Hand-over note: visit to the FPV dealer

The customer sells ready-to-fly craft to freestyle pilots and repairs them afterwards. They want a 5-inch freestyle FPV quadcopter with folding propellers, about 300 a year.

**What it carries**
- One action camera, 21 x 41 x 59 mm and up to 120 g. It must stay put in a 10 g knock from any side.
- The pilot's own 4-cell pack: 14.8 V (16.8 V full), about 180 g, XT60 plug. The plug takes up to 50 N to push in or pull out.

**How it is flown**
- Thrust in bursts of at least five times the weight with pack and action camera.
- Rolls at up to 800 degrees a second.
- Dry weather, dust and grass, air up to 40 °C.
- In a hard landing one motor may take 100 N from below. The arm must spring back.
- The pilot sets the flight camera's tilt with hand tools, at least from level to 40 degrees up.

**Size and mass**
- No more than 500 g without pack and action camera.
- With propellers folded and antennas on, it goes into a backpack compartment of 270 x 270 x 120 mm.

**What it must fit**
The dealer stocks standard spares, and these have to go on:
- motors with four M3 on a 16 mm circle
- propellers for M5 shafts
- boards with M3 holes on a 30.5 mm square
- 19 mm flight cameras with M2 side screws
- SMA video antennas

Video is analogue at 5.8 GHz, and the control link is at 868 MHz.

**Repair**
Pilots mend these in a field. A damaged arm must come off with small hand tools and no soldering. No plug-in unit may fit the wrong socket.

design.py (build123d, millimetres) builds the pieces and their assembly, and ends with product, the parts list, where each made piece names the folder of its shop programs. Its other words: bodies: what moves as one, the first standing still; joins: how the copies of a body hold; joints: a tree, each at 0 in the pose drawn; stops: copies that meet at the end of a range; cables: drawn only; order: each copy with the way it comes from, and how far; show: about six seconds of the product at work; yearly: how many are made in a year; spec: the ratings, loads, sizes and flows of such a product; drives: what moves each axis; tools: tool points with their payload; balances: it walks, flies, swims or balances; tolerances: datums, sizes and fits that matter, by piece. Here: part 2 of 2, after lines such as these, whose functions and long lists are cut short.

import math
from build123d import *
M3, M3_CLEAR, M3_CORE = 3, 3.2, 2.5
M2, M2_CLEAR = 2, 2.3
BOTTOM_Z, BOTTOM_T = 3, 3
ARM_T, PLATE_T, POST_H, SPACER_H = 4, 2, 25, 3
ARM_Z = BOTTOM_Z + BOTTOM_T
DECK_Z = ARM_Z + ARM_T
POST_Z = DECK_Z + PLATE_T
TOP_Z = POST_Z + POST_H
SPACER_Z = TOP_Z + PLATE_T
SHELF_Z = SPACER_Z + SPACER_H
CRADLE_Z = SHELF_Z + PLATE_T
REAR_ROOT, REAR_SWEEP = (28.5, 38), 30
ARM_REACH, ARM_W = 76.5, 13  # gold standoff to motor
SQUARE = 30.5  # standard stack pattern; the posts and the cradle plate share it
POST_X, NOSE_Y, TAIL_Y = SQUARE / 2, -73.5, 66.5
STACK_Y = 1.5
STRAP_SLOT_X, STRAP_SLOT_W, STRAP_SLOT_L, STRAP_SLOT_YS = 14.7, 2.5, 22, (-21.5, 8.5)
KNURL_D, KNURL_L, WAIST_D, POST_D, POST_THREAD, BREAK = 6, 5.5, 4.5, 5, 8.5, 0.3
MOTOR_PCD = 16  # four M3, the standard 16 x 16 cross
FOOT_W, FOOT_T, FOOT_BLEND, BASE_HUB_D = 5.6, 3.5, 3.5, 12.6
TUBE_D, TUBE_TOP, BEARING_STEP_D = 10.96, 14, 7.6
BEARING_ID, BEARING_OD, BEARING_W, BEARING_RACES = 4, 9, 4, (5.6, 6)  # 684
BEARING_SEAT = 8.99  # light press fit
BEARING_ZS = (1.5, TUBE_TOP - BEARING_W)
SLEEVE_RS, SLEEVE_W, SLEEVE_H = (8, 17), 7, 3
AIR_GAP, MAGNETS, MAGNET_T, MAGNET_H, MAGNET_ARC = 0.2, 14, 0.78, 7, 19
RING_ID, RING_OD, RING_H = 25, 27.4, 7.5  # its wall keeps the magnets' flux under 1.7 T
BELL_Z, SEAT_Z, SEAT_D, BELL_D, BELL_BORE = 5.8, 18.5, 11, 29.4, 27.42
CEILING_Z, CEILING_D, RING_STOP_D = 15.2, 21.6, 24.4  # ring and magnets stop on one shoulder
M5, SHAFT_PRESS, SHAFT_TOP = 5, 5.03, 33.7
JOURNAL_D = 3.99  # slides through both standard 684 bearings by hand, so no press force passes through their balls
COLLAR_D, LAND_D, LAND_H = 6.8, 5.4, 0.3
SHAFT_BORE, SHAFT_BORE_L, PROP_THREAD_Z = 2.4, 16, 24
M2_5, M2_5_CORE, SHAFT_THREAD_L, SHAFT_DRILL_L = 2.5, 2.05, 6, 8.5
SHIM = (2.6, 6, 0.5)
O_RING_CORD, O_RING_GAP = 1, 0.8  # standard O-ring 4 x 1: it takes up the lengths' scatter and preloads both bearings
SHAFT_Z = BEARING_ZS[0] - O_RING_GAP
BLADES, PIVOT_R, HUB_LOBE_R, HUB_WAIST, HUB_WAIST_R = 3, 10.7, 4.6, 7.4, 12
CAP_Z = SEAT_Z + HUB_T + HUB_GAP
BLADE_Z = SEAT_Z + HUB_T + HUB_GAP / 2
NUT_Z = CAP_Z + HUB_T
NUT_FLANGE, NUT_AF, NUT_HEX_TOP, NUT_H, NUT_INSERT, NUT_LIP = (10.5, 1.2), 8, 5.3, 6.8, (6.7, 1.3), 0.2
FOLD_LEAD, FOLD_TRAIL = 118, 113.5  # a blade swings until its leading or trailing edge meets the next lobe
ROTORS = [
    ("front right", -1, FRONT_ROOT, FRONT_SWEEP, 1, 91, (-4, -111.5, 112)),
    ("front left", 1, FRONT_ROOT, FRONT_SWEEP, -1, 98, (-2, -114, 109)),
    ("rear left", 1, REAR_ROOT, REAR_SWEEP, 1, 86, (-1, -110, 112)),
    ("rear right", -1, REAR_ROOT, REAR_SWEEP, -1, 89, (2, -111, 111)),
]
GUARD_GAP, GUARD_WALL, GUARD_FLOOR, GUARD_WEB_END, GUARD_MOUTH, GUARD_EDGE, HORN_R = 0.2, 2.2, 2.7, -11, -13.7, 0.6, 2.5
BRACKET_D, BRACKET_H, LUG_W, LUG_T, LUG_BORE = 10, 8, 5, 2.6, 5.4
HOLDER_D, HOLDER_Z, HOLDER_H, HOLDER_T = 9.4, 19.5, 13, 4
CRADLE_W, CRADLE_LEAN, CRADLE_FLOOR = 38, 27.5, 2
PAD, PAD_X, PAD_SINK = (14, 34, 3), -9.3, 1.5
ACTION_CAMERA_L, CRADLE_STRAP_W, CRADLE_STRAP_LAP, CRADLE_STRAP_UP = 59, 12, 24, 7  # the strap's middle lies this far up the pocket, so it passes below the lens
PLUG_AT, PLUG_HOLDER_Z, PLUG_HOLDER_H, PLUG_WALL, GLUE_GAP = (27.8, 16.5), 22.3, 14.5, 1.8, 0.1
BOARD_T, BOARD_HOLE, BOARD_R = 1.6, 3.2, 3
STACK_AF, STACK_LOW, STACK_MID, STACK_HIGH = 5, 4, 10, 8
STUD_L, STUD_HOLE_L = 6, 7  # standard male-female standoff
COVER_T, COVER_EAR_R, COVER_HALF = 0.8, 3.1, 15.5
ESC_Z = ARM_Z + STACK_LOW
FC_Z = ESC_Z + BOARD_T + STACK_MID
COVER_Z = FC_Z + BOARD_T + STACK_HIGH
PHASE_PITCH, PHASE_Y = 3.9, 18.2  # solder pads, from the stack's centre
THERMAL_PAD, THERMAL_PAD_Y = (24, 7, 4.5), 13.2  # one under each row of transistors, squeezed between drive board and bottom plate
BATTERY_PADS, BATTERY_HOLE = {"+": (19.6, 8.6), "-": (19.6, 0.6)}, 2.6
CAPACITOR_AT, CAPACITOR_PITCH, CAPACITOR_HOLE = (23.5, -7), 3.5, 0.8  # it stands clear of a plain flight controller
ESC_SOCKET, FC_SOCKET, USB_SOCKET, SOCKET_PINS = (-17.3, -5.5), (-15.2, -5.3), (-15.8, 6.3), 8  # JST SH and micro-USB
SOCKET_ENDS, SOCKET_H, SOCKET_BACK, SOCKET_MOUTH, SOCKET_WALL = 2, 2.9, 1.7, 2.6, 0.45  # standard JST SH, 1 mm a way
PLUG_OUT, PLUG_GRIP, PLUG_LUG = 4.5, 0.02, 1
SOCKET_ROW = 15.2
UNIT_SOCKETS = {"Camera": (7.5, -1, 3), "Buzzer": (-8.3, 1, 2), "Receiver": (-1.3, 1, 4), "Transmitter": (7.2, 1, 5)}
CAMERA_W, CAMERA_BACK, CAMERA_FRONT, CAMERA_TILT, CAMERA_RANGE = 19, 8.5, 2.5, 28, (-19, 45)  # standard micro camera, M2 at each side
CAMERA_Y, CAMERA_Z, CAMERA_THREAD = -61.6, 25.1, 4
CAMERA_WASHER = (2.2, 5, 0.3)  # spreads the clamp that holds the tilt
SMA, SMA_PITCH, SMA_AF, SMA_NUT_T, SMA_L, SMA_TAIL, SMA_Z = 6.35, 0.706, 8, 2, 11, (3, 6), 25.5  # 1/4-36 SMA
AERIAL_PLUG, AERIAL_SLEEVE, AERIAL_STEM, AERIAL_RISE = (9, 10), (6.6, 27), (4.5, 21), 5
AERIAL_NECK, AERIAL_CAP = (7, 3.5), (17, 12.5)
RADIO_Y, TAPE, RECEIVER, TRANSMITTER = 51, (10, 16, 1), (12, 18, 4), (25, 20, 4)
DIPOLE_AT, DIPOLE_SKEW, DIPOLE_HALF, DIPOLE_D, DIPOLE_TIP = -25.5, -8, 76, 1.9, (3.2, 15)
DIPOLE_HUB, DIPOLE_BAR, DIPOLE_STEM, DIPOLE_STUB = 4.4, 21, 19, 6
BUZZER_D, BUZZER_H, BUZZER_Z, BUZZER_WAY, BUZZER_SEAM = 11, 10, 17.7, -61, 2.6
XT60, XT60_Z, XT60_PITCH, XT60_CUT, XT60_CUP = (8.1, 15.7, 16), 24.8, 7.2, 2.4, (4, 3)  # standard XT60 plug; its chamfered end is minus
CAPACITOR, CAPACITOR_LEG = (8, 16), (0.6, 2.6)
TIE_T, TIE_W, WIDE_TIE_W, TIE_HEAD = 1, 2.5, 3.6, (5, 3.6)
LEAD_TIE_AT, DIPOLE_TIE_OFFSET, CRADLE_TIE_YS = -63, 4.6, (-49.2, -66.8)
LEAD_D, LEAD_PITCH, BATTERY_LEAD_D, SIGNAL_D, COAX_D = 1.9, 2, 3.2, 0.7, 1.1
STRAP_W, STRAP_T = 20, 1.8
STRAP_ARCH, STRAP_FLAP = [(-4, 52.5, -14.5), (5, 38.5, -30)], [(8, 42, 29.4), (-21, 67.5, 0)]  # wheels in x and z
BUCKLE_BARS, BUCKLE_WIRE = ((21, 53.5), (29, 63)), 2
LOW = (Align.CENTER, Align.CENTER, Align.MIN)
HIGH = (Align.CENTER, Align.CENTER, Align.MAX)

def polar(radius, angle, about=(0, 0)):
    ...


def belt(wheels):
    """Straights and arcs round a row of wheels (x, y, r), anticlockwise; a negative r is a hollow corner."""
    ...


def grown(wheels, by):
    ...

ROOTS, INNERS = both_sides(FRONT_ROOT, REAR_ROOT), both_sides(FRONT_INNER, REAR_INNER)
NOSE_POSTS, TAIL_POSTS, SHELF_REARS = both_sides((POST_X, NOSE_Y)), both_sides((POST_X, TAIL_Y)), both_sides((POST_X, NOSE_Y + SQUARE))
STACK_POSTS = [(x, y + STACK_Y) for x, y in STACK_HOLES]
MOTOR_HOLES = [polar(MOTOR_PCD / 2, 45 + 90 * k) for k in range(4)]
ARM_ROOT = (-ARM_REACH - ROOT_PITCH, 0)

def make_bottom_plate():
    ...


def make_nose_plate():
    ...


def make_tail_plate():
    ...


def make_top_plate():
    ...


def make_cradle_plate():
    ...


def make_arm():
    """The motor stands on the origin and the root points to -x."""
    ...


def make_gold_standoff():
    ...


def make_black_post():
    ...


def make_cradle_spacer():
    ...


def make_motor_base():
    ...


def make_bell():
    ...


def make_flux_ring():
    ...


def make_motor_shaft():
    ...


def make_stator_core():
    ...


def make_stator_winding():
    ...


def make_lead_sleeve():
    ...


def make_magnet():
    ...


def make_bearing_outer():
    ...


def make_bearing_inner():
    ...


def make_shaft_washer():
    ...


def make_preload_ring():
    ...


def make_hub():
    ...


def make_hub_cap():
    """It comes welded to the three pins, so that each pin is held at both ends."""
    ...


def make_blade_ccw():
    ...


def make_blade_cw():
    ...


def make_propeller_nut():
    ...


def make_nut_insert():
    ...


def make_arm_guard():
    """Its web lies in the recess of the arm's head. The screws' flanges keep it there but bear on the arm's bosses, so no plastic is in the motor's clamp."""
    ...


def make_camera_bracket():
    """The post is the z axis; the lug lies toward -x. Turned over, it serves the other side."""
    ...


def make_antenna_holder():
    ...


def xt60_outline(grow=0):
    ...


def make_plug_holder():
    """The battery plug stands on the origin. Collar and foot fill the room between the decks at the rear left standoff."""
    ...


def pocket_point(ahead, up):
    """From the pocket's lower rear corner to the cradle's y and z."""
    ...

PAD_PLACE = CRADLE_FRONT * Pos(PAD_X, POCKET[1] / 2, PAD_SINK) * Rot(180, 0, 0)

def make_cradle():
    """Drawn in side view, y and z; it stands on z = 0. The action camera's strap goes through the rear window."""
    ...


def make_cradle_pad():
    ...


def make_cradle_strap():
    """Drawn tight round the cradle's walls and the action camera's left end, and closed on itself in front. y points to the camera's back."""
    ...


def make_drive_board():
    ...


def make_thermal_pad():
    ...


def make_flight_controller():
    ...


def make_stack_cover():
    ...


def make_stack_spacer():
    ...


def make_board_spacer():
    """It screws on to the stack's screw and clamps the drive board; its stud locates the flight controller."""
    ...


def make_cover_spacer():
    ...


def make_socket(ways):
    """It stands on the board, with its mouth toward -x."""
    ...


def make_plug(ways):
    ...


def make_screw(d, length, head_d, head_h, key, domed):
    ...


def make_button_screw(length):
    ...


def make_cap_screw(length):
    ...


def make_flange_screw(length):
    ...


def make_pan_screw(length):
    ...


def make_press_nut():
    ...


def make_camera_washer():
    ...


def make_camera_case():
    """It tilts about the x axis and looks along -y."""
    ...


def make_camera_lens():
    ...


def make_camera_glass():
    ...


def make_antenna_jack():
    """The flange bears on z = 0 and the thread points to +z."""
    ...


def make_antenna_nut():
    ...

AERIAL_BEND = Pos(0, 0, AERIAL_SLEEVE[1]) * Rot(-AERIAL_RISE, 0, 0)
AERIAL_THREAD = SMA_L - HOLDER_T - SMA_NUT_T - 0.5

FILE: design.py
def make_antenna_stem():
    with BuildPart() as stem:
        with BuildSketch(Plane.XZ):
            Polygon((SMA / 2, 0), (AERIAL_PLUG[0] / 2, 0), (AERIAL_PLUG[0] / 2, AERIAL_PLUG[1]), (AERIAL_SLEEVE[0] / 2, AERIAL_PLUG[1] + 3), (AERIAL_SLEEVE[0] / 2, AERIAL_SLEEVE[1] - 2),
                    (AERIAL_STEM[0] / 2 + 0.3, AERIAL_SLEEVE[1] + 1), (0, AERIAL_SLEEVE[1] + 1), (0, AERIAL_THREAD), (SMA / 2, AERIAL_THREAD), align=None)
        revolve(axis=Axis.Z)
        with Locations(AERIAL_BEND):
            Cylinder(AERIAL_STEM[0] / 2, AERIAL_STEM[1], align=LOW)
    return stem.part


def make_antenna_cap():
    with BuildPart() as cap:
        with Locations((0, 0, AERIAL_NECK[1])):
            Cylinder(AERIAL_CAP[0] / 2, AERIAL_CAP[1], align=LOW)
        fillet(cap.edges().filter_by(GeomType.CIRCLE), 1.5)
        Cone(AERIAL_NECK[0] / 2 - 0.4, AERIAL_NECK[0] / 2 + 0.4, AERIAL_NECK[1], align=LOW)
    return cap.part


def make_block(size, edge):
    with BuildPart() as block:
        with BuildSketch():
            RectangleRounded(*size[:2], edge)
        extrude(amount=size[2])
    return block.part


def make_receiver():
    return make_block(RECEIVER, 1.5)


def make_video_transmitter():
    return make_block(TRANSMITTER, 2)


def make_foam_tape():
    return make_block(TAPE, 0.5)


def make_control_antenna():
    """The dipole lies along y; its feed points to -x."""
    hub, wire, tip = DIPOLE_HUB / 2, DIPOLE_D / 2, DIPOLE_TIP[0] / 2
    half = [(hub, 5), (1.4, DIPOLE_BAR), (wire, DIPOLE_BAR), (wire, DIPOLE_HALF - DIPOLE_TIP[1]), (tip, DIPOLE_HALF - DIPOLE_TIP[1] + 0.5), (tip, DIPOLE_HALF - 1), (tip - 1, DIPOLE_HALF), (0, DIPOLE_HALF)]
    with BuildPart() as antenna:
        with BuildSketch():
            Polygon(*[(r, -y) for r, y in reversed(half)], *half, align=None)
        revolve(axis=Axis.Y)
        with BuildSketch():
            Polygon((DIPOLE_STUB + 1, 2), (DIPOLE_STUB + 1, -2), (0, -3.5), (-DIPOLE_STUB - 1, -2.2), (-DIPOLE_STEM, -1.4), (-DIPOLE_STEM, 1.4), (-DIPOLE_STUB - 1, 2.2), (0, 3.5), align=None)
        extrude(amount=hub - 0.1, both=True)
    return antenna.part


def make_buzzer():
    with BuildPart() as buzzer:
        Cylinder(BUZZER_D / 2, BUZZER_H, align=LOW)
        fillet(buzzer.edges().group_by(Axis.Z)[-1], 0.5)
        with Locations((0, 0, BUZZER_H)):
            Hole(1.1, 2)
        with Locations((0, 0, BUZZER_SEAM)):  # the seam of its base
            Torus(BUZZER_D / 2, 0.2, mode=Mode.SUBTRACT)
    return buzzer.part


def make_battery_plug():
    with BuildPart() as plug:
        extrude(xt60_outline(), amount=XT60[2], dir=(0, 0, 1))
        with BuildSketch(Plane.XY.offset(XT60[2])):
            add(xt60_outline(-0.7))
        extrude(amount=-XT60[2] / 2, mode=Mode.SUBTRACT)
        with GridLocations(0, XT60_PITCH, 1, 2):
            Cylinder(1.75, XT60[2] - 1, align=LOW)  # pins
            Cylinder(XT60_CUP[0] / 2, XT60_CUP[1], align=HIGH)  # solder cups
        with Locations((0, 0, XT60[2])), GridLocations(0, XT60_PITCH, 1, 2):
            Hole(0.8, 5)
    return plug.part


def make_capacitor():
    """It stands on the drive board in a bed of silicone glue, with its legs through the board."""
    with BuildPart() as capacitor:
        Cylinder(CAPACITOR[0] / 2, CAPACITOR[1], align=LOW)
        fillet(capacitor.edges().filter_by(GeomType.CIRCLE), 0.6)
        with GridLocations(0, CAPACITOR_PITCH, 1, 2):
            Cylinder(CAPACITOR_LEG[0] / 2, CAPACITOR_LEG[1], align=HIGH)
    return capacitor.part


def make_tie(wheels, width, head_at, head_turn=0):
    """A cable tie drawn tight round the wheels, with its tail cut off. The bundle runs along z."""
    with BuildPart() as tie:
        with BuildSketch():
            add(Face(belt(grown(wheels, TIE_T))))
            add(Face(belt(wheels)), mode=Mode.SUBTRACT)
        extrude(amount=width / 2, both=True)
        with Locations(Pos(head_at) * Rot(0, 0, head_turn)):
            Box(TIE_HEAD[0], TIE_HEAD[1], width + 1.6, align=(Align.CENTER, Align.MIN, Align.CENTER))
            with Locations((0, TIE_T + 0.4, 0)):
                Box(TIE_HEAD[0], TIE_T + 0.3, width, align=(Align.CENTER, Align.MIN, Align.CENTER), mode=Mode.SUBTRACT)
    return tie.part


def make_lead_tie():
    edge, lead = ARM_W / 2, LEAD_D / 2 + 0.3
    return make_tie([(edge, -ARM_T, 0.02), (edge, 0, 0.02), (LEAD_PITCH, lead, lead), (-LEAD_PITCH, lead, lead), (-edge, 0, 0.02), (-edge, -ARM_T, 0.02)], TIE_W, (0, -ARM_T - 0.02), 180)


def make_antenna_tie():
    edge, under = ARM_W / 2, -ARM_T - DIPOLE_HUB
    return make_tie([(3.6, under, 0.02), (edge, -ARM_T, 0.02), (edge, 0, 0.02), (-edge, 0, 0.02), (-edge, -ARM_T, 0.02), (-3.6, under, 0.02)], WIDE_TIE_W, (edge + 0.02, -0.8), -90)


def make_cradle_tie():
    edge = CRADLE_W / 2
    return make_tie([(edge, -PLATE_T, 0.02), (edge, CRADLE_FLOOR, 0.02), (-edge, CRADLE_FLOOR, 0.02), (-edge, -PLATE_T, 0.02)], WIDE_TIE_W, (edge + 0.02, -0.5), -90)


def make_buzzer_tie():
    reach = (WAIST_D + BUZZER_D) / 2
    return make_tie([(0, 0, WAIST_D / 2), (reach, 0, BUZZER_D / 2)], TIE_W, polar(BUZZER_D / 2, 115, (reach, 0)), 25)


def make_battery_strap():
    """From the buckle's lower bar, under the top plate, over the battery's place, through the buckle and back on itself."""
    low, high = BUCKLE_BARS
    eye, under = (BUCKLE_WIRE + STRAP_T) / 2, TOP_Z - STRAP_T / 2
    path = [(low[0] - 4.2, low[1] - 1.3, 0), (*low, -eye), (STRAP_SLOT_X + 5, SPACER_Z + 0.3, 5), (STRAP_SLOT_X - 1.2, under + 1.2, -1.2),
            (1.2 - STRAP_SLOT_X, under + 1.2, -1.2), (-STRAP_SLOT_X - 5, SPACER_Z, 5), *STRAP_ARCH, (*high, eye), *STRAP_FLAP]
    with BuildPart() as strap:
        with BuildSketch(Plane.XZ):
            add(Face(belt(grown(path + [(x, z, -r) for x, z, r in path[-2:0:-1]], STRAP_T / 2))))
        extrude(amount=STRAP_W / 2, both=True)
    return strap.part


def make_strap_buckle():
    (x0, z0), (x1, z1) = BUCKLE_BARS
    with BuildPart() as buckle:
        with BuildLine(Plane(((x0 + x1) / 2, 0, (z0 + z1) / 2), x_dir=(x1 - x0, 0, z1 - z0), z_dir=(z0 - z1, 0, x1 - x0))) as path:
            x, y = math.dist(*BUCKLE_BARS) / 2, STRAP_W / 2 + 2.5
            FilletPolyline((-x, -y), (x, -y), (x, y), (-x, y), radius=2.2, close=True)
        with BuildSketch(Plane((x0, 0, z0), z_dir=(0, 1, 0))):
            Circle(BUCKLE_WIRE / 2)
        sweep(path=path.wire())
    return buckle.part


# Where things stand

def motor_place(side, root, sweep):
    x, y = polar(ARM_REACH, sweep, root)
    return Location((side * x, y, DECK_Z), (0, 0, sweep if side > 0 else 180 - sweep))


MOTORS = [motor_place(*rotor[1:4]) for rotor in ROTORS]
SPINNERS = [Location(motor.position, (0, 0, rotor[5])) for motor, rotor in zip(MOTORS, ROTORS)]
HINGES = [[spinner * Rot(0, 0, 360 / BLADES * k) * Pos(PIVOT_R, 0, BLADE_Z) * Rot(0, 0, swing) for k, swing in enumerate(rotor[6])] for spinner, rotor in zip(SPINNERS, ROTORS)]
UNDER = Rot(180, 0, 0)
ACROSS_ARM = Location(Plane.YZ)
CAMERA = Location((0, CAMERA_Y, CAMERA_Z), (-CAMERA_TILT, 0, 0))
JACK = Location((0, TAIL_Y - HOLDER_T / 2, SMA_Z), (-90, 0, 0))
AERIAL = JACK * Pos(0, 0, SMA_L - AERIAL_THREAD) * Rot(0, 0, 180)
DIPOLE = MOTORS[3] * Pos(DIPOLE_AT, 0, -ARM_T - DIPOLE_HUB / 2) * Rot(0, 0, DIPOLE_SKEW)
BUZZER_TIE = Location((-REAR_ROOT[0], REAR_ROOT[1], BUZZER_Z + BUZZER_H * 0.55), (0, 0, BUZZER_WAY))
BUZZER_AT = polar((WAIST_D + BUZZER_D) / 2, BUZZER_WAY, (-REAR_ROOT[0], REAR_ROOT[1]))
SOCKETS = [Location((ESC_SOCKET[0], STACK_Y + ESC_SOCKET[1], ESC_Z)) * UNDER, Location((FC_SOCKET[0], STACK_Y + FC_SOCKET[1], FC_Z + BOARD_T))]
UNIT_PLACES = {name: Location((x, STACK_Y + edge * SOCKET_ROW, FC_Z + BOARD_T), (0, 0, -90 * edge)) for name, (x, edge, _) in UNIT_SOCKETS.items()}
CAMERA_SIDES = [CAMERA * Pos(side * (CAMERA_W / 2 + LUG_T), 0, 0) * Rot(0, side * 90, 0) for side in (-1, 1)]
RECEIVER_Z = POST_Z + TAPE[2]
TRANSMITTER_Z = RECEIVER_Z + RECEIVER[2] + TAPE[2]

if __name__ == "__main__":
    arm, guard, standoff, post, spacer = make_arm(), make_arm_guard(), make_gold_standoff(), make_black_post(), make_cradle_spacer()
    base, bell, ring, shaft, magnet = make_motor_base(), make_bell(), make_flux_ring(), make_motor_shaft(), make_magnet()
    core, winding, sleeve = make_stator_core(), make_stator_winding(), make_lead_sleeve()
    outer, inner, washer, o_ring = make_bearing_outer(), make_bearing_inner(), make_shaft_washer(), make_preload_ring()
    hub, cap, nut, insert, blade_ccw, blade_cw = make_hub(), make_hub_cap(), make_propeller_nut(), make_nut_insert(), make_blade_ccw(), make_blade_cw()
    stack_spacer, board_spacer, cover_spacer, thermal_pad = make_stack_spacer(), make_board_spacer(), make_cover_spacer(), make_thermal_pad()
    arm_screw, root_screw, stack_screw, cover_screw, press_nut = make_cap_screw(16), make_cap_screw(6), make_button_screw(14), make_pan_screw(4), make_press_nut()
    post_screw, motor_screw, cradle_screw, rear_cradle_screw = make_button_screw(8), make_flange_screw(8), make_button_screw(14), make_button_screw(10)
    shaft_screw, camera_screw = make_screw(M2_5, 5, 4.7, 1.4, 1.5, True), make_screw(M2, 6, 3.8, 2, 1.5, False)
    bracket, tape, lead_tie, antenna_tie, cradle_tie = make_camera_bracket(), make_foam_tape(), make_lead_tie(), make_antenna_tie(), make_cradle_tie()
    socket, plug, camera_washer = make_socket(SOCKET_PINS), make_plug(SOCKET_PINS), make_camera_washer()
    assembly = Compound(children=[
        Location((0, 0, BOTTOM_Z)) * make_bottom_plate(),  # Bottom plate-1
        *[motor * Pos(0, 0, -ARM_T) * arm for motor in MOTORS],  # Arm
        Location((0, 0, DECK_Z)) * make_nose_plate(),  # Nose plate-1
        Location((0, 0, DECK_Z)) * make_tail_plate(),  # Tail plate-1
        Location((0, 0, TOP_Z)) * make_top_plate(),  # Top plate-1
        Location((0, 0, SHELF_Z)) * make_cradle_plate(),  # Cradle plate-1
        *[Location((x, y, POST_Z)) * standoff for x, y in ROOTS],  # Gold standoff
        *[Location((x, y, POST_Z)) * post for x, y in NOSE_POSTS + TAIL_POSTS],  # Black post
        *[Location((x, y, SPACER_Z)) * spacer for x, y in NOSE_POSTS + SHELF_REARS],  # Cradle spacer
        *[Location((x, y, TOP_Z)) * UNDER * press_nut for x, y in SHELF_REARS],  # Press nut
        *[Location((x, y, BOTTOM_Z)) * UNDER * arm_screw for x, y in ROOTS],  # Arm screw
        *[Location((x, y, BOTTOM_Z)) * UNDER * root_screw for x, y in INNERS],  # Root screw
        *[Location((x, y, DECK_Z)) * UNDER * post_screw for x, y in NOSE_POSTS + TAIL_POSTS],  # Post screw
        *[Location((x, y, SPACER_Z)) * post_screw for x, y in ROOTS + TAIL_POSTS],  # Post screw
        *[Location((x, y, CRADLE_Z)) * cradle_screw for x, y in NOSE_POSTS],  # Cradle screw
        *[Location((x, y, CRADLE_Z)) * rear_cradle_screw for x, y in SHELF_REARS],  # Rear cradle screw
        *[motor * Pos(0, 0, -ARM_T - GUARD_FLOOR) * guard for motor in MOTORS],  # Arm guard
        *[motor * Pos(x, y, -ARM_T) * UNDER * motor_screw for motor in MOTORS for x, y in MOTOR_HOLES],  # Motor screw
        *[motor * base for motor in MOTORS],  # Motor base
        *[motor * core for motor in MOTORS],  # Stator core
        *[motor * winding for motor in MOTORS],  # Stator winding
        *[motor * sleeve for motor in MOTORS],  # Lead sleeve
        *[motor * Pos(0, 0, z) * outer for motor in MOTORS for z in BEARING_ZS],  # Bearing outer ring
        *[motor * Pos(0, 0, z) * inner for motor in MOTORS for z in BEARING_ZS],  # Bearing inner ring
        *[spinner * bell for spinner in SPINNERS],  # Motor bell
        *[spinner * ring for spinner in SPINNERS],  # Flux ring
        *[spinner * Rot(0, 0, 360 / MAGNETS * k) * magnet for spinner in SPINNERS for k in range(MAGNETS)],  # Magnet
        *[spinner * shaft for spinner in SPINNERS],  # Motor shaft
        *[spinner * Pos(0, 0, SHAFT_Z + O_RING_GAP / 2) * o_ring for spinner in SPINNERS],  # Preload ring
        *[spinner * Pos(0, 0, SHAFT_Z - SHIM[2]) * washer for spinner in SPINNERS],  # Shaft washer
        *[spinner * Pos(0, 0, SHAFT_Z - SHIM[2]) * UNDER * shaft_screw for spinner in SPINNERS],  # Shaft screw, thread lock
        *[spinner * Pos(0, 0, SEAT_Z) * hub for spinner in SPINNERS],  # Propeller hub
        *[spinner * Pos(0, 0, CAP_Z) * cap for spinner in SPINNERS],  # Hub cap
        *[spinner * Pos(0, 0, NUT_Z) * nut for spinner in SPINNERS],  # Propeller nut
        *[spinner * Pos(0, 0, NUT_Z + NUT_H - NUT_INSERT[1]) * insert for spinner in SPINNERS],  # Nut insert
        *[hinge * blade_ccw for hinge in HINGES[0] + HINGES[2]],  # Propeller blade CCW
        *[hinge * blade_cw for hinge in HINGES[1] + HINGES[3]],  # Propeller blade CW
        *[Location((x, y, ARM_Z)) * stack_spacer for x, y in STACK_POSTS],  # Stack spacer
        *[Location((0, STACK_Y + end * THERMAL_PAD_Y, ARM_Z)) * thermal_pad for end in (-1, 1)],  # Thermal pad
        Location((0, STACK_Y, ESC_Z)) * make_drive_board(),  # Drive board-1
        *[Location((x, y, ESC_Z + BOARD_T)) * board_spacer for x, y in STACK_POSTS],  # Board spacer
        Location((0, STACK_Y, FC_Z)) * make_flight_controller(),  # Flight controller-1
        *[place * socket for place in SOCKETS],  # Harness socket
        *[place * plug for place in SOCKETS],  # Harness plug
        UNIT_PLACES["Camera"] * make_socket(UNIT_SOCKETS["Camera"][2]),  # Camera socket-1
        UNIT_PLACES["Camera"] * make_plug(UNIT_SOCKETS["Camera"][2]),  # Camera plug-1
        UNIT_PLACES["Buzzer"] * make_socket(UNIT_SOCKETS["Buzzer"][2]),  # Buzzer socket-1
        UNIT_PLACES["Buzzer"] * make_plug(UNIT_SOCKETS["Buzzer"][2]),  # Buzzer plug-1
        UNIT_PLACES["Receiver"] * make_socket(UNIT_SOCKETS["Receiver"][2]),  # Receiver socket-1
        UNIT_PLACES["Receiver"] * make_plug(UNIT_SOCKETS["Receiver"][2]),  # Receiver plug-1
        UNIT_PLACES["Transmitter"] * make_socket(UNIT_SOCKETS["Transmitter"][2]),  # Transmitter socket-1
        UNIT_PLACES["Transmitter"] * make_plug(UNIT_SOCKETS["Transmitter"][2]),  # Transmitter plug-1
        *[Location((x, y, FC_Z + BOARD_T)) * cover_spacer for x, y in STACK_POSTS],  # Cover spacer
        Location((0, STACK_Y, COVER_Z)) * make_stack_cover(),  # Stack cover-1
        *[Location((x, y, BOTTOM_Z)) * UNDER * stack_screw for x, y in STACK_POSTS],  # Stack screw
        *[Location((x, y, COVER_Z + COVER_T)) * cover_screw for x, y in STACK_POSTS],  # Cover screw
        *[Location((x, y, CAMERA_Z), (0, 180 * (x < 0), 0)) * bracket for x, y in NOSE_POSTS],  # Camera bracket
        CAMERA * make_camera_case(),  # Camera case-1
        CAMERA * make_camera_lens(),  # Camera lens-1
        CAMERA * make_camera_glass(),  # Camera glass-1
        *[side * camera_washer for side in CAMERA_SIDES],  # Camera washer
        *[side * Pos(0, 0, CAMERA_WASHER[2]) * camera_screw for side in CAMERA_SIDES],  # Camera screw, nylon patch
        Location((0, 0, CRADLE_Z)) * make_cradle(),  # Cradle-1
        Location((0, 0, CRADLE_Z)) * PAD_PLACE * make_cradle_pad(),  # Cradle pad-1
        Location((0, 0, CRADLE_Z)) * Pos(0, *pocket_point(0, CRADLE_STRAP_UP)) * Rot(-CRADLE_LEAN, 0, 0) * make_cradle_strap(),  # Cradle strap-1
        *[Location((0, y, CRADLE_Z), (90, 0, 0)) * cradle_tie for y in CRADLE_TIE_YS],  # Cradle tie
        Location((0, TAIL_Y, HOLDER_Z)) * make_antenna_holder(),  # Antenna holder-1
        JACK * make_antenna_jack(),  # Antenna jack-1
        JACK * Pos(0, 0, HOLDER_T) * make_antenna_nut(),  # Antenna nut-1
        AERIAL * make_antenna_stem(),  # Video antenna stem-1
        AERIAL * AERIAL_BEND * Pos(0, 0, AERIAL_STEM[1]) * make_antenna_cap(),  # Video antenna cap-1
        *[Location((0, RADIO_Y, z - TAPE[2])) * tape for z in (RECEIVER_Z, TRANSMITTER_Z)],  # Foam tape
        Location((0, RADIO_Y, RECEIVER_Z)) * make_receiver(),  # Receiver-1
        Location((0, RADIO_Y, TRANSMITTER_Z)) * make_video_transmitter(),  # Video transmitter-1
        DIPOLE * make_control_antenna(),  # Control antenna-1
        *[MOTORS[3] * Pos(DIPOLE_AT + side * DIPOLE_TIE_OFFSET, 0, 0) * ACROSS_ARM * antenna_tie for side in (-1, 1)],  # Antenna tie
        *[motor * Pos(LEAD_TIE_AT, 0, 0) * ACROSS_ARM * lead_tie for motor in MOTORS],  # Lead tie
        Location((*BUZZER_AT, BUZZER_Z)) * make_buzzer(),  # Buzzer-1
        BUZZER_TIE * make_buzzer_tie(),  # Buzzer tie-1
        Location((*PLUG_AT, PLUG_HOLDER_Z)) * make_plug_holder(),  # Plug holder-1
        Location((*PLUG_AT, XT60_Z)) * make_battery_plug(),  # Battery plug-1
        Location((CAPACITOR_AT[0], STACK_Y + CAPACITOR_AT[1], ESC_Z + BOARD_T)) * make_capacitor(),  # Capacitor-1
        Location((0, STRAP_SLOT_YS[1], 0)) * make_battery_strap(),  # Battery strap-1
        Location((0, STRAP_SLOT_YS[1], 0)) * make_strap_buckle(),  # Strap buckle-1
    ])


def copies(name, first, last=None):
    return [f"{name}-{k}" for k in (range(first, last + 1) if last else range(1, first + 1))]


def at(place, *point):
    return [round(v, 2) for v in (place * Pos(*point)).position]


def thread(male, d, pitch, start, end):
    return {"male": male, "d": d, "pitch": pitch, "from": list(start), "to": list(end)}


def blades_of(n):
    return copies("Propeller blade " + ("CCW" if ROTORS[n][4] > 0 else "CW"), BLADES * (n // 2) + 1, BLADES * (n // 2 + 1))


def magnets_of(n):
    return copies("Magnet", MAGNETS * n + 1, MAGNETS * (n + 1))


def fold_range(hand, swing):
    low, high = (-FOLD_TRAIL, FOLD_LEAD) if hand > 0 else (-FOLD_LEAD, FOLD_TRAIL)
    return [low - swing, high - swing]


FRAME, BLUE, PURPLE, BLACK = "#26262a anodised", "#5b8ff5 plastic", "#9b2fae anodised", "#1b1b1d plastic"
POST_THREADS = [thread(False, M3, 0.5, (0, 0, 0), (0, 0, POST_THREAD)), thread(False, M3, 0.5, (0, 0, POST_H), (0, 0, POST_H - POST_THREAD))]
FRAME_THREADS = {name: [thread(False, M3, 0.5, (x, y, 0), (x, y, thick)) for x, y in holes]
                 for name, holes, thick in (("Bottom plate", STACK_POSTS, BOTTOM_T), ("Arm", [ARM_ROOT], ARM_T))}
PROPELLER = "three-blade folding propeller 5.1 inch for M5 shafts, polycarbonate, balanced, in sets of two of each hand"
LOCK_NUT = "flanged nylon-insert lock nut M5, anodised aluminium"
STATOR = "wound brushless motor stator 2306, 12 teeth, 2450 KV, 40 A"
FLIGHT_CAMERA = "micro FPV camera 19 x 19, 5 V 0.7 W"
VIDEO_ANTENNA = "circularly polarised 5.8 GHz antenna, SMA"
JACK_NAME = "SMA bulkhead jack with nut and MMCX pigtail"
WAYS = {"Harness": SOCKET_PINS, **{name: ways for name, (_, _, ways) in UNIT_SOCKETS.items()}}
TIE = {"material": "pa66", "finish": BLACK, "flexible": True}

pieces = {
    **{name: {"folder": name.lower().replace(" ", "_"), "material": "aluminium 7075-T6", "finish": FRAME, "threads": FRAME_THREADS.get(name, [])}
       for name in ("Bottom plate", "Arm", "Nose plate", "Tail plate", "Top plate", "Cradle plate")},
    **{name: {"folder": name.lower().replace(" ", "_"), "material": "PA12", "finish": BLUE}
       for name in ("Arm guard", "Camera bracket", "Cradle", "Antenna holder", "Plug holder")},
    "Gold standoff": {"folder": "gold_standoff", "material": "aluminium 6061-T6", "finish": "gold", "threads": POST_THREADS},
    "Black post": {"folder": "black_post", "material": "aluminium 6061-T6", "finish": "black anodised", "threads": POST_THREADS},
    "Cradle spacer": {"folder": "cradle_spacer", "material": "acetal (POM)", "finish": BLACK},
    "Motor base": {"folder": "motor_base", "material": "aluminium 7075-T6", "finish": PURPLE, "threads": [thread(False, M3, 0.5, (x, y, 0), (x, y, FOOT_T)) for x, y in MOTOR_HOLES]},
    "Motor bell": {"folder": "motor_bell", "material": "aluminium 7075-T6", "finish": PURPLE},
    "Flux ring": {"folder": "flux_ring", "material": "mild steel S235", "finish": "nickel"},
    "Motor shaft": {"folder": "motor_shaft", "material": "alloy steel 42CrMo4", "finish": "nickel",
                    "threads": [thread(True, M5, 0.8, (0, 0, SHAFT_TOP), (0, 0, PROP_THREAD_Z)), thread(False, M2_5, 0.45, (0, 0, SHAFT_Z), (0, 0, SHAFT_Z + SHAFT_THREAD_L))]},
    "Drive board": {"folder": "drive_board", "material": "FR4", "finish": BLACK},
    "Flight controller": {"folder": "flight_controller", "material": "FR4", "finish": BLACK},
    "Stack cover": {"folder": "stack_cover", "material": "aluminium 5052-H32", "finish": "aluminium"},
    "Press nut": {"bought": "CLINCH M3"},  # the hardened kind with a knurled shank, which broaches into hard sheet
    # Screws into metal go in with medium thread lock; cradle screws, which pass through plastic spacers, have a nylon patch
    "Arm screw": {"bought": "ISO4762 M3x16", "finish": "blackened steel"},
    "Root screw": {"bought": "ISO4762 M3x6", "finish": "blackened steel"},
    "Stack screw": {"bought": "ISO7380 M3x14", "finish": "blackened steel"},

    "Cover screw": {"bought": "ISO7045 M3x4", "finish": "blackened steel"},
    "Post screw": {"bought": "ISO7380 M3x8", "finish": "blackened steel"},
    "Motor screw": {"bought": "flanged button head screw M3x8, class 10.9, to ISO 7380-2", "material": "steel", "finish": "blackened steel", "grams": 0.7,
                    "threads": [thread(True, M3, 0.5, (0, 0, 0), (0, 0, -8))]},
    "Cradle screw": {"bought": "ISO7380 M3x14", "finish": "blackened steel"},
    "Rear cradle screw": {"bought": "ISO7380 M3x10", "finish": "blackened steel"},
    "Camera screw, nylon patch": {"bought": "ISO4762 M2x6", "finish": "blackened steel"},
    "Camera washer": {"bought": "ISO7089 M2", "finish": "blackened steel"},
    "Shaft screw, thread lock": {"bought": "ISO7380 M2.5x5"},
    "Shaft washer": {"bought": "brass shim washer 2.6 x 6 x 0.5", "material": "brass", "finish": "brass", "grams": 0.1},
    "Preload ring": {"bought": "ORING 4x1"},
    "Bearing outer ring": {"bought": "BEARING 684"},
    "Bearing inner ring": {"bought": "BEARING 684"},
    "Stator core": {"bought": STATOR, "material": "electrical steel", "finish": "#3a3f3c paint", "grams": 7},
    "Stator winding": {"bought": STATOR, "material": "copper", "finish": "copper", "grams": 6},
    "Lead sleeve": {"bought": STATOR, "material": "polyolefin", "finish": "#9a86e0 plastic", "grams": 0.2},
    "Magnet": {"bought": "neodymium arc magnet N52H, 7 x 4 x 0.8", "material": "neodymium", "finish": "nickel", "grams": 0.165},
    **{name: {"bought": PROPELLER, "material": "PC", "finish": f"{colour} plastic", "grams": grams}
       for name, colour, grams in (("Propeller hub", "#f2ee5a", 1.15), ("Hub cap", "#f2ee5a", 0.7), ("Propeller blade CCW", "#ff6f7d", 0.73), ("Propeller blade CW", "#ff6f7d", 0.73))},
    "Propeller nut": {"bought": LOCK_NUT, "material": "aluminium", "finish": PURPLE, "grams": 0.7, "threads": [thread(False, M5, 0.8, (0, 0, 0), (0, 0, NUT_H - NUT_INSERT[1]))]},
    "Nut insert": {"bought": LOCK_NUT, "material": "PA6", "finish": "#b9b6bd plastic", "grams": 0.02},
    "Stack spacer": {"bought": f"nylon hexagon spacer {M3_CLEAR} x {STACK_LOW}", "material": "PA6", "finish": BLACK, "grams": 0.06},
    "Thermal pad": {"bought": "soft silicone thermal pad 24 x 7 x 4.5, 8 W/mK, insulating, adhesive on one face", "material": "silicone", "finish": "#4a4a50 rubber", "grams": 2.3},
    "Board spacer": {"bought": f"nylon hexagon standoff M3 x {STACK_MID} + {STUD_L}, male and female", "material": "PA6", "finish": BLACK, "grams": 0.23,
                     "threads": [thread(False, M3, 0.5, (0, 0, 0), (0, 0, STUD_HOLE_L)), thread(True, M3, 0.5, (0, 0, STACK_MID), (0, 0, STACK_MID + STUD_L))]},
    "Cover spacer": {"bought": f"nylon hexagon standoff M3 x {STACK_HIGH}, tapped through", "material": "PA6", "finish": BLACK, "grams": 0.14,
                     "threads": [thread(False, M3, 0.5, (0, 0, 0), (0, 0, STACK_HIGH))]},
    **{f"{name} socket": {"bought": f"JST SM{ways:02d}B-SRSS-TB header, {ways} ways, 1 A", "material": "PA6", "finish": "#e9cfa0 plastic", "grams": round(0.015 * (ways + SOCKET_ENDS), 2)}
       for name, ways in WAYS.items()},
    **{f"{name} plug": {"bought": f"JST SHR-{ways:02d}V-S-B crimp housing, {ways} ways, 1 A", "material": "PA6", "finish": "white plastic", "grams": round(0.01 * (ways + SOCKET_ENDS), 2)}
       for name, ways in WAYS.items()},
    "Camera case": {"bought": FLIGHT_CAMERA, "material": "ABS", "finish": "#c8202c plastic", "grams": 5,
                    "threads": [thread(False, M2, 0.4, (side * CAMERA_W / 2, 0, 0), (side * (CAMERA_W / 2 - CAMERA_THREAD), 0, 0)) for side in (-1, 1)]},
    "Camera lens": {"bought": FLIGHT_CAMERA, "material": "aluminium", "finish": BLACK, "grams": 2.5},
    "Camera glass": {"bought": FLIGHT_CAMERA, "material": "glass", "finish": "#0c0d12 paint", "grams": 0.7},
    "Antenna jack": {"bought": JACK_NAME, "material": "brass", "finish": "gold", "grams": 2.6, "threads": [thread(True, SMA, SMA_PITCH, (0, 0, 0), (0, 0, SMA_L))]},
    "Antenna nut": {"bought": "SMA panel nut 1/4-36", "material": "brass", "finish": "gold", "grams": 0.4, "threads": [thread(False, SMA, SMA_PITCH, (0, 0, 0), (0, 0, SMA_NUT_T))]},
    "Video antenna stem": {"bought": VIDEO_ANTENNA, "material": "brass", "finish": BLACK, "grams": 4.8, "threads": [thread(False, SMA, SMA_PITCH, (0, 0, 0), (0, 0, AERIAL_THREAD))]},
    "Video antenna cap": {"bought": VIDEO_ANTENNA, "material": "PC", "finish": "#ee2f2a plastic", "grams": 2.5},
    "Foam tape": {"bought": "double-sided foam tape 10 x 16 x 1", "material": "foam", "finish": "#55555a plastic", "grams": 0.05},
    "Cradle pad": {"bought": "self-adhesive neoprene foam pad 14 x 34 x 3", "material": "foam", "finish": "#2b2b2e plastic", "grams": 0.25},
    "Receiver": {"bought": "868 MHz control receiver, sleeved, 5 V 0.5 W", "material": "FR4", "finish": BLACK, "grams": 1},
    "Video transmitter": {"bought": "5.8 GHz video transmitter with MMCX socket, sleeved, 7 to 26 V 2 W", "material": "FR4", "finish": "#b81f2a plastic", "grams": 4},
    "Control antenna": {"bought": "868 MHz T dipole antenna with U.FL lead", "material": "PVC", "finish": BLACK, "grams": 3.4},
    "Buzzer": {"bought": "active buzzer 5 V 0.15 W", "material": "ABS", "finish": BLACK, "grams": 1.6},
    "Battery plug": {"bought": "XT60 battery connector, male, 60 A, with sleeved 14 AWG leads", "material": "PA6", "finish": "#dd9a55 plastic", "grams": 3.4},
    "Capacitor": {"bought": "low-ESR electrolytic capacitor 470 uF 25 V, 8 x 16", "material": "aluminium", "finish": BLACK, "grams": 1.4},
    "Battery strap": {"bought": "hook-and-loop battery strap 20 x 220", "material": "fabric", "finish": "black fabric", "grams": 5},
    "Cradle strap": {"bought": "hook-and-loop strap 12 x 200", "material": "fabric", "finish": "black fabric", "grams": 3},
    "Strap buckle": {"bought": "steel wire loop for 20 mm webbing", "material": "steel", "finish": "chrome", "grams": 1.7},
    "Lead tie": {"bought": "cable tie 2.5 x 100, nylon, 80 N", **TIE, "grams": 0.15},
    "Buzzer tie": {"bought": "cable tie 2.5 x 100, nylon, 80 N", **TIE, "grams": 0.15},
    "Antenna tie": {"bought": "cable tie 3.6 x 140, nylon, 180 N", **TIE, "grams": 0.3},
    "Cradle tie": {"bought": "cable tie 3.6 x 140, nylon, 180 N", **TIE, "grams": 0.45},
}

bodies = {"frame": ["Bottom plate-1"], "camera": ["Camera case-1", "Camera lens-1", "Camera glass-1", *copies("Camera screw, nylon patch", 2), *copies("Camera washer", 2)]}
joints = [{"name": "camera tilt", "type": "hinge", "on": "frame", "moves": "camera", "at": [0, CAMERA_Y, CAMERA_Z], "axis": [-1, 0, 0],
           "range": [limit - CAMERA_TILT for limit in CAMERA_RANGE], "holds_by": ["Camera bracket-1", "Camera case-1"]}]
joins = [
    *[[nut, "Top plate-1", "press"] for nut in copies("Press nut", 2)],
    *[[f"Camera bracket-{k}", f"Black post-{k}", "press"] for k in (1, 2)],
    *[["Antenna holder-1", f"Black post-{k}", "press"] for k in (3, 4)],
    ["Plug holder-1", "Gold standoff-4", "press"], ["Battery plug-1", "Plug holder-1", "glue"],  # epoxy
    ["Foam tape-1", "Tail plate-1", "glue"], ["Receiver-1", "Foam tape-1", "glue"], ["Foam tape-2", "Receiver-1", "glue"], ["Video transmitter-1", "Foam tape-2", "glue"],
    *[[pad, "Bottom plate-1", "glue"] for pad in copies("Thermal pad", 2)],  # by their own adhesive
    ["Cradle pad-1", "Cradle-1", "glue"], ["Capacitor-1", "Drive board-1", "glue"], ["Capacitor-1", "Drive board-1", "solder"],
    *[join for name in UNIT_SOCKETS for join in ([f"{name} socket-1", "Flight controller-1", "solder"], [f"{name} plug-1", f"{name} socket-1", "press"])],
    ["Harness socket-1", "Drive board-1", "solder"], ["Harness socket-2", "Flight controller-1", "solder"],
    *[[f"Harness plug-{k}", f"Harness socket-{k}", "press"] for k in (1, 2)],  # held by the friction of their contacts and pulled out by hand
    *[[tie, held, "tie"] for tie in copies("Cradle tie", 2) for held in ("Cradle-1", "Cradle plate-1")],
    ["Cradle strap-1", "Cradle-1", "tie"],
    *[[tie, held, "tie"] for tie in copies("Antenna tie", 2) for held in ("Control antenna-1", "Arm-4")],
    *[[f"Lead tie-{k}", f"Arm-{k}", "tie"] for k in range(1, 5)],
    ["Buzzer tie-1", "Buzzer-1", "tie"], ["Buzzer tie-1", "Gold standoff-3", "tie"],
    ["Battery strap-1", "Top plate-1", "tie"], ["Battery strap-1", "Strap buckle-1", "linked"],  # the strap runs through two slots, and its end is sewn round the buckle
]
stops, drives, motor_steps, propeller_steps, opened = [], [], [], [], {}
UP, DOWN = [0, 0, 1], [0, 0, -1]
for n, (name, side, root, sweep_angle, hand, lobe, swings) in enumerate(ROTORS):
    own = lambda piece: f"{piece}-{n + 1}"
    rotor, outers, inners = f"{name} rotor", copies("Bearing outer ring", 2 * n + 1, 2 * n + 2), copies("Bearing inner ring", 2 * n + 1, 2 * n + 2)
    bodies[rotor] = [*map(own, ("Motor bell", "Flux ring", "Motor shaft", "Preload ring", "Shaft washer", "Shaft screw, thread lock", "Propeller hub", "Hub cap", "Propeller nut", "Nut insert")),
                     *magnets_of(n), *inners]
    joints.append({"name": rotor, "type": "hinge", "on": "frame", "moves": rotor, "at": at(MOTORS[n], 0, 0, BEARING_ZS[1]), "axis": [0, 0, hand]})
    drives.append({"joint": rotor, "by": [own("Stator core"), magnets_of(n)[0]], "rated": 0.07, "peak": 0.14, "speed": 30000 * 6, "brake": False})
    names = [f"{name} blade {k + 1}" for k in range(BLADES)]
    opening = {blade: -swing for blade, swing in zip(names, swings)}
    opened.update(opening)
    for blade, copy, hinge, swing in zip(names, blades_of(n), HINGES[n], swings):
        bodies[blade] = [copy]
        joints.append({"name": blade, "type": "hinge", "on": rotor, "moves": blade, "at": at(hinge, 0, 0, 0), "axis": UP, "range": fold_range(hand, swing),
                       "after": {other: angle for other, angle in opening.items() if other != blade}, "holds_by": "load"})  # folded by hand, flung open as the rotor spins up
        stops += [{"joint": blade, "at": end, "between": [copy, own(piece)]} for end, piece in zip(fold_range(hand, swing), ("Propeller hub", "Hub cap")[::hand])]
    joins += [[own("Stator core"), own("Motor base"), "glue"], *[[ring, own("Motor base"), "press"] for ring in outers],
              [own("Flux ring"), own("Motor bell"), "glue"], *[[piece, own("Flux ring"), "glue"] for piece in magnets_of(n)],
              [own("Motor bell"), own("Motor shaft"), "press"]]  # the inner rings are held between the shaft's land and its screw, washer and O-ring
    motor_steps += [
        {"group": f"{name} bell", "steps": [
            {"put": [own("Motor bell")]}, {"put": [own("Motor shaft")], "from": DOWN, "travel": 30}, {"put": [own("Flux ring")], "from": DOWN, "travel": 15},
            {"put": magnets_of(n), "from": DOWN, "travel": 15}]},  # once cured, the bell is balanced in two planes to G6.3, with putty between the magnets
        {"group": f"{name} motor", "steps": [
            {"put": [own("Motor base")]}, {"put": [outers[0], inners[0]], "from": DOWN, "travel": 10}, {"put": [outers[1], inners[1]], "from": UP, "travel": 10},
            {"put": [own("Stator core"), own("Stator winding"), own("Lead sleeve")], "from": UP, "travel": 18},
            {"put": [f"@{name} bell"], "from": UP, "travel": 20},
            {"put": [own("Preload ring")], "from": DOWN, "travel": 6}, {"put": [own("Shaft washer")], "from": DOWN, "travel": 6}, {"put": [own("Shaft screw, thread lock")], "from": DOWN, "travel": 10}]},
        {"put": [f"@{name} motor"], "from": UP, "travel": 15}]
    propeller_steps += [
        {"put": [own("Propeller hub"), own("Hub cap"), *blades_of(n)], "from": UP, "travel": 20},
        {"put": [own("Propeller nut"), own("Nut insert")], "from": UP, "travel": 12}]


def cable(d, colour, *points):
    """Each point is (place, direction) on the frame, or (place, direction, body)."""
    return {"d": d, "finish": f"{colour} rubber", "through": [[p[2] if len(p) > 2 else "frame", [round(v, 2) for v in p[0]], [round(v, 3) for v in Vector(p[1]).normalized()]] for p in points]}


def phase_lead(n, lane):
    """From the sleeve along the arm, through the tie, behind the gold standoff and on to the drive board."""
    side, fore = ROTORS[n][1], 1 if ROTORS[n][2] == REAR_ROOT else -1
    inward = (MOTORS[n] * Pos(-1, 0, 0)).position - MOTORS[n].position
    over_tie = TIE_T if n == 3 else 0
    on_arm = [(at(MOTORS[n], x, side * lane * LEAD_PITCH, z), inward) for x, z in
              ((-SLEEVE_RS[1], SLEEVE_H / 2 + 0.1), (DIPOLE_AT + over_tie * WIDE_TIE_W, LEAD_D / 2 + 0.35 + over_tie), (DIPOLE_AT - DIPOLE_TIE_OFFSET - 1, LEAD_D / 2 + 0.3 + over_tie),
               (-46, LEAD_D / 2 + 0.1), (LEAD_TIE_AT + TIE_W / 2, LEAD_D / 2 + 0.1))]
    inside = [((side * (x + lane * LEAD_PITCH * math.sin(math.radians(way))), y - lane * LEAD_PITCH * math.cos(math.radians(way)), z), (side * math.cos(math.radians(way)), math.sin(math.radians(way)), rise))
              for x, y, z, way, rise in LEAD_WAYS[fore]]
    pad = ((side * PHASE_PITCH * (1.5 - fore * lane), STACK_Y + fore * PHASE_Y, ESC_Z + BOARD_T + LEAD_D / 2), (0, -fore, -0.1))
    return cable(LEAD_D, "#9a55b8", *on_arm, *inside, pad)


def harness_wire(k):
    """From the plug under the drive board, round the front right standoff, over the flight controller and into its plug."""
    pin = k - (SOCKET_PINS - 1) / 2
    flat = pin * (SIGNAL_D + 0.05)
    return cable(SIGNAL_D, "black", ((ESC_SOCKET[0] - PLUG_OUT, STACK_Y + ESC_SOCKET[1] + pin, ESC_Z - SOCKET_H / 2), (-1, -0.3, 0.1)),
                 ((-25.5 - flat / 2, -12 + pin / 2, 11.5 + flat * 0.8), (0.1, -1, 0.6)), ((-16, -21, 17.5 + flat), (1, -0.3, 0.4)), ((-7 - flat * 0.8, -21.5, 24.5 + flat * 0.6), (0.35, 0.35, 0.9)),
                 ((-9.5 - flat * 0.7, -9 - flat * 0.7, 28.9), (-0.7, 0.7, 0)), ((-19.7, STACK_Y + FC_SOCKET[1] - pin, 31.3), (-1, 0, 0)),
                 ((-23.1, STACK_Y + FC_SOCKET[1] - pin, 28.05), (0, 0, -1)), ((FC_SOCKET[0] - PLUG_OUT, STACK_Y + FC_SOCKET[1] - pin, FC_Z + BOARD_T + SOCKET_H / 2), (1, 0, 0)))


def unit_plug(name, k):
    """Where the wire of way k + 1 enters a unit's plug."""
    _, edge, ways = UNIT_SOCKETS[name]
    return at(UNIT_PLACES[name], -PLUG_OUT, (ways - 1) / 2 - k, SOCKET_H / 2), (0, -edge, 0)


# Place, heading and rise of the middle phase lead between its tie and the drive board, on the left side
LEAD_WAYS = {-1: [(34.6, -42, 14.6, 140, 0.5), (21, -33, 15, 156, -0.25), (10, -27, 14.2, 128, -0.2)],
             1: [(29, 44.1, 14.1, 188, 0.3), (19, 40.5, 13.6, 208, 0.05), (9, 31, 13.4, 240, 0.05)]}
RECEIVER_FRONT, TRANSMITTER_FRONT = RADIO_Y - RECEIVER[1] / 2, RADIO_Y - TRANSMITTER[1] / 2

# Battery rail: a 4-cell pack, 14.8 V (16.8 V full), by the XT60 plug and two 14 AWG leads to the drive board: 72 A at the motors' rated torque, 144 A at their peak.
#   A pack is empty after a minute at 72 A, so plug and leads, rated 60 A without end and 180 A in bursts, bear it, as on such craft.
#   Each motor (18 A rated, 36 A peak, no brake or encoder): its own bridge on the drive board, by three 20 AWG phase leads.
#   Flight controller (0.4 A) and, through it, the video transmitter (0.15 A, five-way plug): by the eight-wire harness, with current, telemetry and four motor signals.
# 5 V rail, 2 A, from the flight controller's converter: camera (0.14 A, three-way plug), buzzer (0.03 A, two-way plug, switched low).
# 4.5 V rail, from the 5 V rail or from USB, each through a diode of its own, so USB never feeds the battery rail: receiver (0.1 A, four-way plug), 3.3 V regulator.
# 12 V rail, 20 mA, from a resistor and a Zener diode on the drive board: the four gate drivers.
# 3.3 V rails, from a regulator on each board: processors, gyro, overlay and log memory.
# Stop: the pilot's arming switch, or loss of link, shuts all four bridges; pulling the plug isolates the battery.
# The pack (about 180 g, under the strap) is not part of the product. As on such craft there is no fuse: current and voltage are measured, and the buzzer warns of a low pack.
# The drive board sheds its loss through two thermal pads into the aluminium frame, which lies in the propellers' stream. Each bridge's processor cuts back when it is hot, and shuts off when its motor stalls.
cables = [
    *[phase_lead(n, lane) for n in range(len(ROTORS)) for lane in (-1, 0, 1)],
    *[cable(BATTERY_LEAD_D, colour, ((PLUG_AT[0], PLUG_AT[1] + end * XT60_PITCH / 2, XT60_Z - XT60_CUP[1]), leaving),
            ((BATTERY_PADS[pole][0], STACK_Y + BATTERY_PADS[pole][1], ESC_Z + BOARD_T + BATTERY_LEAD_D / 2), heading))
      for pole, colour, end, leaving, heading in (("+", "red", 1, (-0.1, -0.3, -1), (-0.5, -0.6, -0.6)), ("-", "black", -1, (-0.1, -0.4, -1), (-0.55, -0.6, -0.55)))],
    *[harness_wire(k) for k in range(SOCKET_PINS)],
    *[cable(SIGNAL_D, colour, (at(CAMERA, k - 1, CAMERA_BACK, 4), (0, *polar(1, -CAMERA_TILT)), "camera"), ((k + 1, -40, 18), (0.2, 1, 0)), ((k + 6.2, -25, 24), (0.1, 1, 0.25)), unit_plug("Camera", k))
      for k, colour in enumerate(("red", "black", "yellow"))],
    *[cable(SIGNAL_D, colour, ((BUZZER_AT[0] + 2 * k, BUZZER_AT[1] - 2 + 3 * k, BUZZER_Z), (0.7, -0.1, -1)), ((-16.5 + k, 28 + k, 17.2), (1, -0.1, 0.5)), ((-9.4 + k, 26, 23.4), (0.3, -1, 0.6)), unit_plug("Buzzer", 1 - k))
      for k, colour in enumerate(("black", "orange"))],  # the buzzer's orange plus lead on way 1, its black lead on the switched way 2
    *[cable(SIGNAL_D, colour, ((3 - 2 * k, RECEIVER_FRONT, RECEIVER_Z + RECEIVER[2] / 2), (0, -1, 0)), ((0.4 - k, 28, 23.4), (0, -1, 0.4)), unit_plug("Receiver", k))
      for k, colour in enumerate(("red", "black", "white", "blue"))],
    *[cable(SIGNAL_D, colour, ((9 - 2 * k, TRANSMITTER_FRONT, TRANSMITTER_Z + TRANSMITTER[2] / 2), (0, -1, 0)), ((9.2 - k, 28, 24), (0, -1, 0.2)), unit_plug("Transmitter", k))
      for k, colour in enumerate(("red", "black", "yellow"))],
    cable(COAX_D, "black", (at(JACK, 0, 0, -SMA_NUT_T - SMA_TAIL[1]), (0, -1, 0)), ((-7, 45, TRANSMITTER_Z + TRANSMITTER[2] + COAX_D / 2), (-0.8, -0.6, -0.1))),
    cable(COAX_D, "black", (at(DIPOLE, -DIPOLE_STEM, 0, 0), (0.9, -0.35, 0)), ((-40, 52.6, 4.6), (1, -0.15, 0.15)), ((-26, 48.8, 9.5), (0.9, -0.05, 0.55)),
          ((-17, 50.5, 14), (1, 0.3, 0.25)), ((-RECEIVER[0] / 2, RADIO_Y + 2, RECEIVER_Z + RECEIVER[2] / 2), (1, 0, 0))),
]

# The battery plug's leads and the capacitor are soldered to the drive board on the bench, so board and plug holder go in together.
# The phase leads are soldered while the drive board lies open, clamped on its studs. The propellers go on last, after the motors' directions are tried.
order = [
    {"put": ["Bottom plate-1"]},
    {"put": copies("Stack screw", 4), "from": DOWN, "travel": 16},
    {"put": copies("Arm", 4), "from": UP, "travel": 15},
    {"put": copies("Root screw", 4), "from": DOWN, "travel": 10},
    {"put": ["Nose plate-1", "Tail plate-1"], "from": UP, "travel": 15},
    {"put": copies("Gold standoff", 4) + copies("Black post", 4), "from": UP, "travel": 15},
    {"put": copies("Arm screw", 4) + copies("Post screw", 4), "from": DOWN, "travel": 20},
    {"put": copies("Arm guard", 4), "from": DOWN, "travel": 12},
    *motor_steps,
    {"put": copies("Motor screw", 16), "from": DOWN, "travel": 14},
    {"put": copies("Stack spacer", 4), "from": UP, "travel": 10},
    {"put": copies("Thermal pad", 2), "from": UP, "travel": 15},
    {"group": "drive unit", "steps": [{"put": ["Drive board-1"]}, {"put": ["Harness socket-1"], "from": DOWN, "travel": 5}, {"put": ["Capacitor-1"], "from": UP, "travel": 8}]},
    {"group": "battery inlet", "steps": [{"put": ["Plug holder-1"]}, {"put": ["Battery plug-1"], "from": UP, "travel": 20}]},
    {"put": ["@drive unit", "@battery inlet"], "from": UP, "travel": 35},
    {"put": copies("Board spacer", 4), "from": UP, "travel": 20},
    {"group": "control unit", "steps": [{"put": ["Flight controller-1"]}, {"put": ["Harness socket-2", *(f"{name} socket-1" for name in UNIT_SOCKETS)], "from": UP, "travel": 5}]},
    {"put": ["@control unit"], "from": UP, "travel": 25},
    {"put": copies("Cover spacer", 4), "from": UP, "travel": 20},
    {"put": copies("Harness plug", 2), "from": [-1, 0, 0], "travel": 6},
    *[{"put": [copy], "from": UP, "travel": 30} for copy in ("Foam tape-1", "Receiver-1", "Foam tape-2", "Video transmitter-1")],
    {"group": "tail aerial", "steps": [{"put": ["Antenna holder-1"]}, {"put": ["Antenna jack-1"], "from": [0, -1, 0], "travel": 15}, {"put": ["Antenna nut-1"], "from": [0, 1, 0], "travel": 10}]},
    {"put": ["@tail aerial"], "from": UP, "travel": 22},
    {"put": ["Video antenna stem-1", "Video antenna cap-1"], "from": [0, 1, 0], "travel": 10},
    {"group": "flight camera", "steps": [
        {"put": ["Camera case-1", "Camera lens-1", "Camera glass-1"]},
        *[{"put": [f"{piece}-{k}"], "from": [side, 0, 0], "travel": 10} for piece in ("Camera bracket", "Camera washer", "Camera screw, nylon patch") for k, side in ((1, -1), (2, 1))]]},
    {"put": ["@flight camera"], "from": UP, "travel": 28},
    {"put": ["Buzzer-1"], "from": [-1, -0.6, 0], "travel": 15},
    {"put": ["Buzzer tie-1"], "in_place": "tied"},
    *[{"put": [f"{name} plug-1"], "from": [0, edge, 0], "travel": 6} for name, (_, edge, _) in UNIT_SOCKETS.items()],
    {"put": ["Stack cover-1"], "from": UP, "travel": 15},
    {"put": copies("Cover screw", 4), "from": UP, "travel": 8},
    {"put": ["Control antenna-1"], "from": DOWN, "travel": 10},
    {"put": copies("Antenna tie", 2) + copies("Lead tie", 4), "in_place": "tied"},
    {"group": "top deck", "steps": [{"put": ["Top plate-1"]}, {"put": copies("Press nut", 2), "from": DOWN, "travel": 5}, {"put": ["Strap buckle-1"], "from": UP, "travel": 10},
                                    {"put": ["Battery strap-1"], "in_place": "threaded"}]},
    {"put": ["@top deck"], "from": UP, "travel": 15},
    {"put": copies("Post screw", 5, 10), "from": UP, "travel": 12},
    {"put": copies("Cradle spacer", 4), "from": UP, "travel": 8},
    {"put": ["Cradle plate-1"], "from": UP, "travel": 8},
    {"put": copies("Cradle screw", 2) + copies("Rear cradle screw", 2), "from": UP, "travel": 16},
    {"group": "padded cradle", "steps": [{"put": ["Cradle-1"]}, {"put": ["Cradle pad-1"], "path": [[0, *polar(2 * PAD_SINK, -CRADLE_LEAN)], [CRADLE_W, 0, 0]]}]},
    {"put": ["@padded cradle"], "from": UP, "travel": 10},
    {"put": copies("Cradle tie", 2), "in_place": "tied"},
    {"put": ["Cradle strap-1"], "in_place": "threaded"},
    *propeller_steps,
]

product = {
    "name": "5-inch freestyle FPV quadcopter",
    "yearly": 300,
    "pieces": pieces,
    "bodies": bodies,
    "joins": joins,
    "joints": joints,
    "stops": stops,
    "drives": drives,
    "balances": True,
    "tools": [{"on": "Cradle-1", "at": [0, -53, 76], "payload_kg": 0.12}],
    "cables": cables,
    "order": order,
    "show": [
        {"move": {"camera tilt": CAMERA_RANGE[1] - CAMERA_TILT}, "seconds": 0.6},
        {"move": {**opened, "camera tilt": -15}, "seconds": 1.4},
        {"move": {f"{rotor[0]} rotor": 2160 for rotor in ROTORS}, "seconds": 4, "steady": True},
    ],
    "tolerances": {
        "Motor base": {"features": [{"at": [BEARING_SEAT / 2, 0, z + BEARING_W / 2], "size": [-0.01, 0], "ra": 0.8} for z in BEARING_ZS]
                       + [{"at": [(BEARING_SEAT + BEARING_STEP_D) / 4, 0, z], "place": 0.02} for z in (BEARING_ZS[0] + BEARING_W, BEARING_ZS[1])]},
        "Motor bell": {"features": [{"at": [M5 / 2, 0, (CEILING_Z + SEAT_Z) / 2], "size": "H6", "ra": 0.8}, {"at": [BELL_BORE / 2, 0, BELL_Z + RING_H / 2], "size": "H6"}]},
        "Flux ring": {"features": [{"at": [RING_OD / 2, 0, BELL_Z + RING_H / 2], "size": "h6"}]},
        "Motor shaft": {"features": [{"at": [d / 2, 0, z], "size": "h6", "ra": 0.8} for d, z in ((JOURNAL_D, TUBE_TOP / 2), (SHAFT_PRESS, (CEILING_Z + SEAT_Z) / 2))]
                        + [{"at": [r, 0, z], "place": 0.02} for r, z in (((BEARING_ID - 1) / 2, SHAFT_Z), ((BEARING_ID + LAND_D) / 4, TUBE_TOP))]},
    },
    "spec": {"grams": 385,
             "volts": 14.8, "mates": [["Motor base-1", f"PCD {MOTOR_PCD}"], ["Motor shaft-1", "M5"], ["Drive board-1", f"holes {SQUARE}"]]},
}
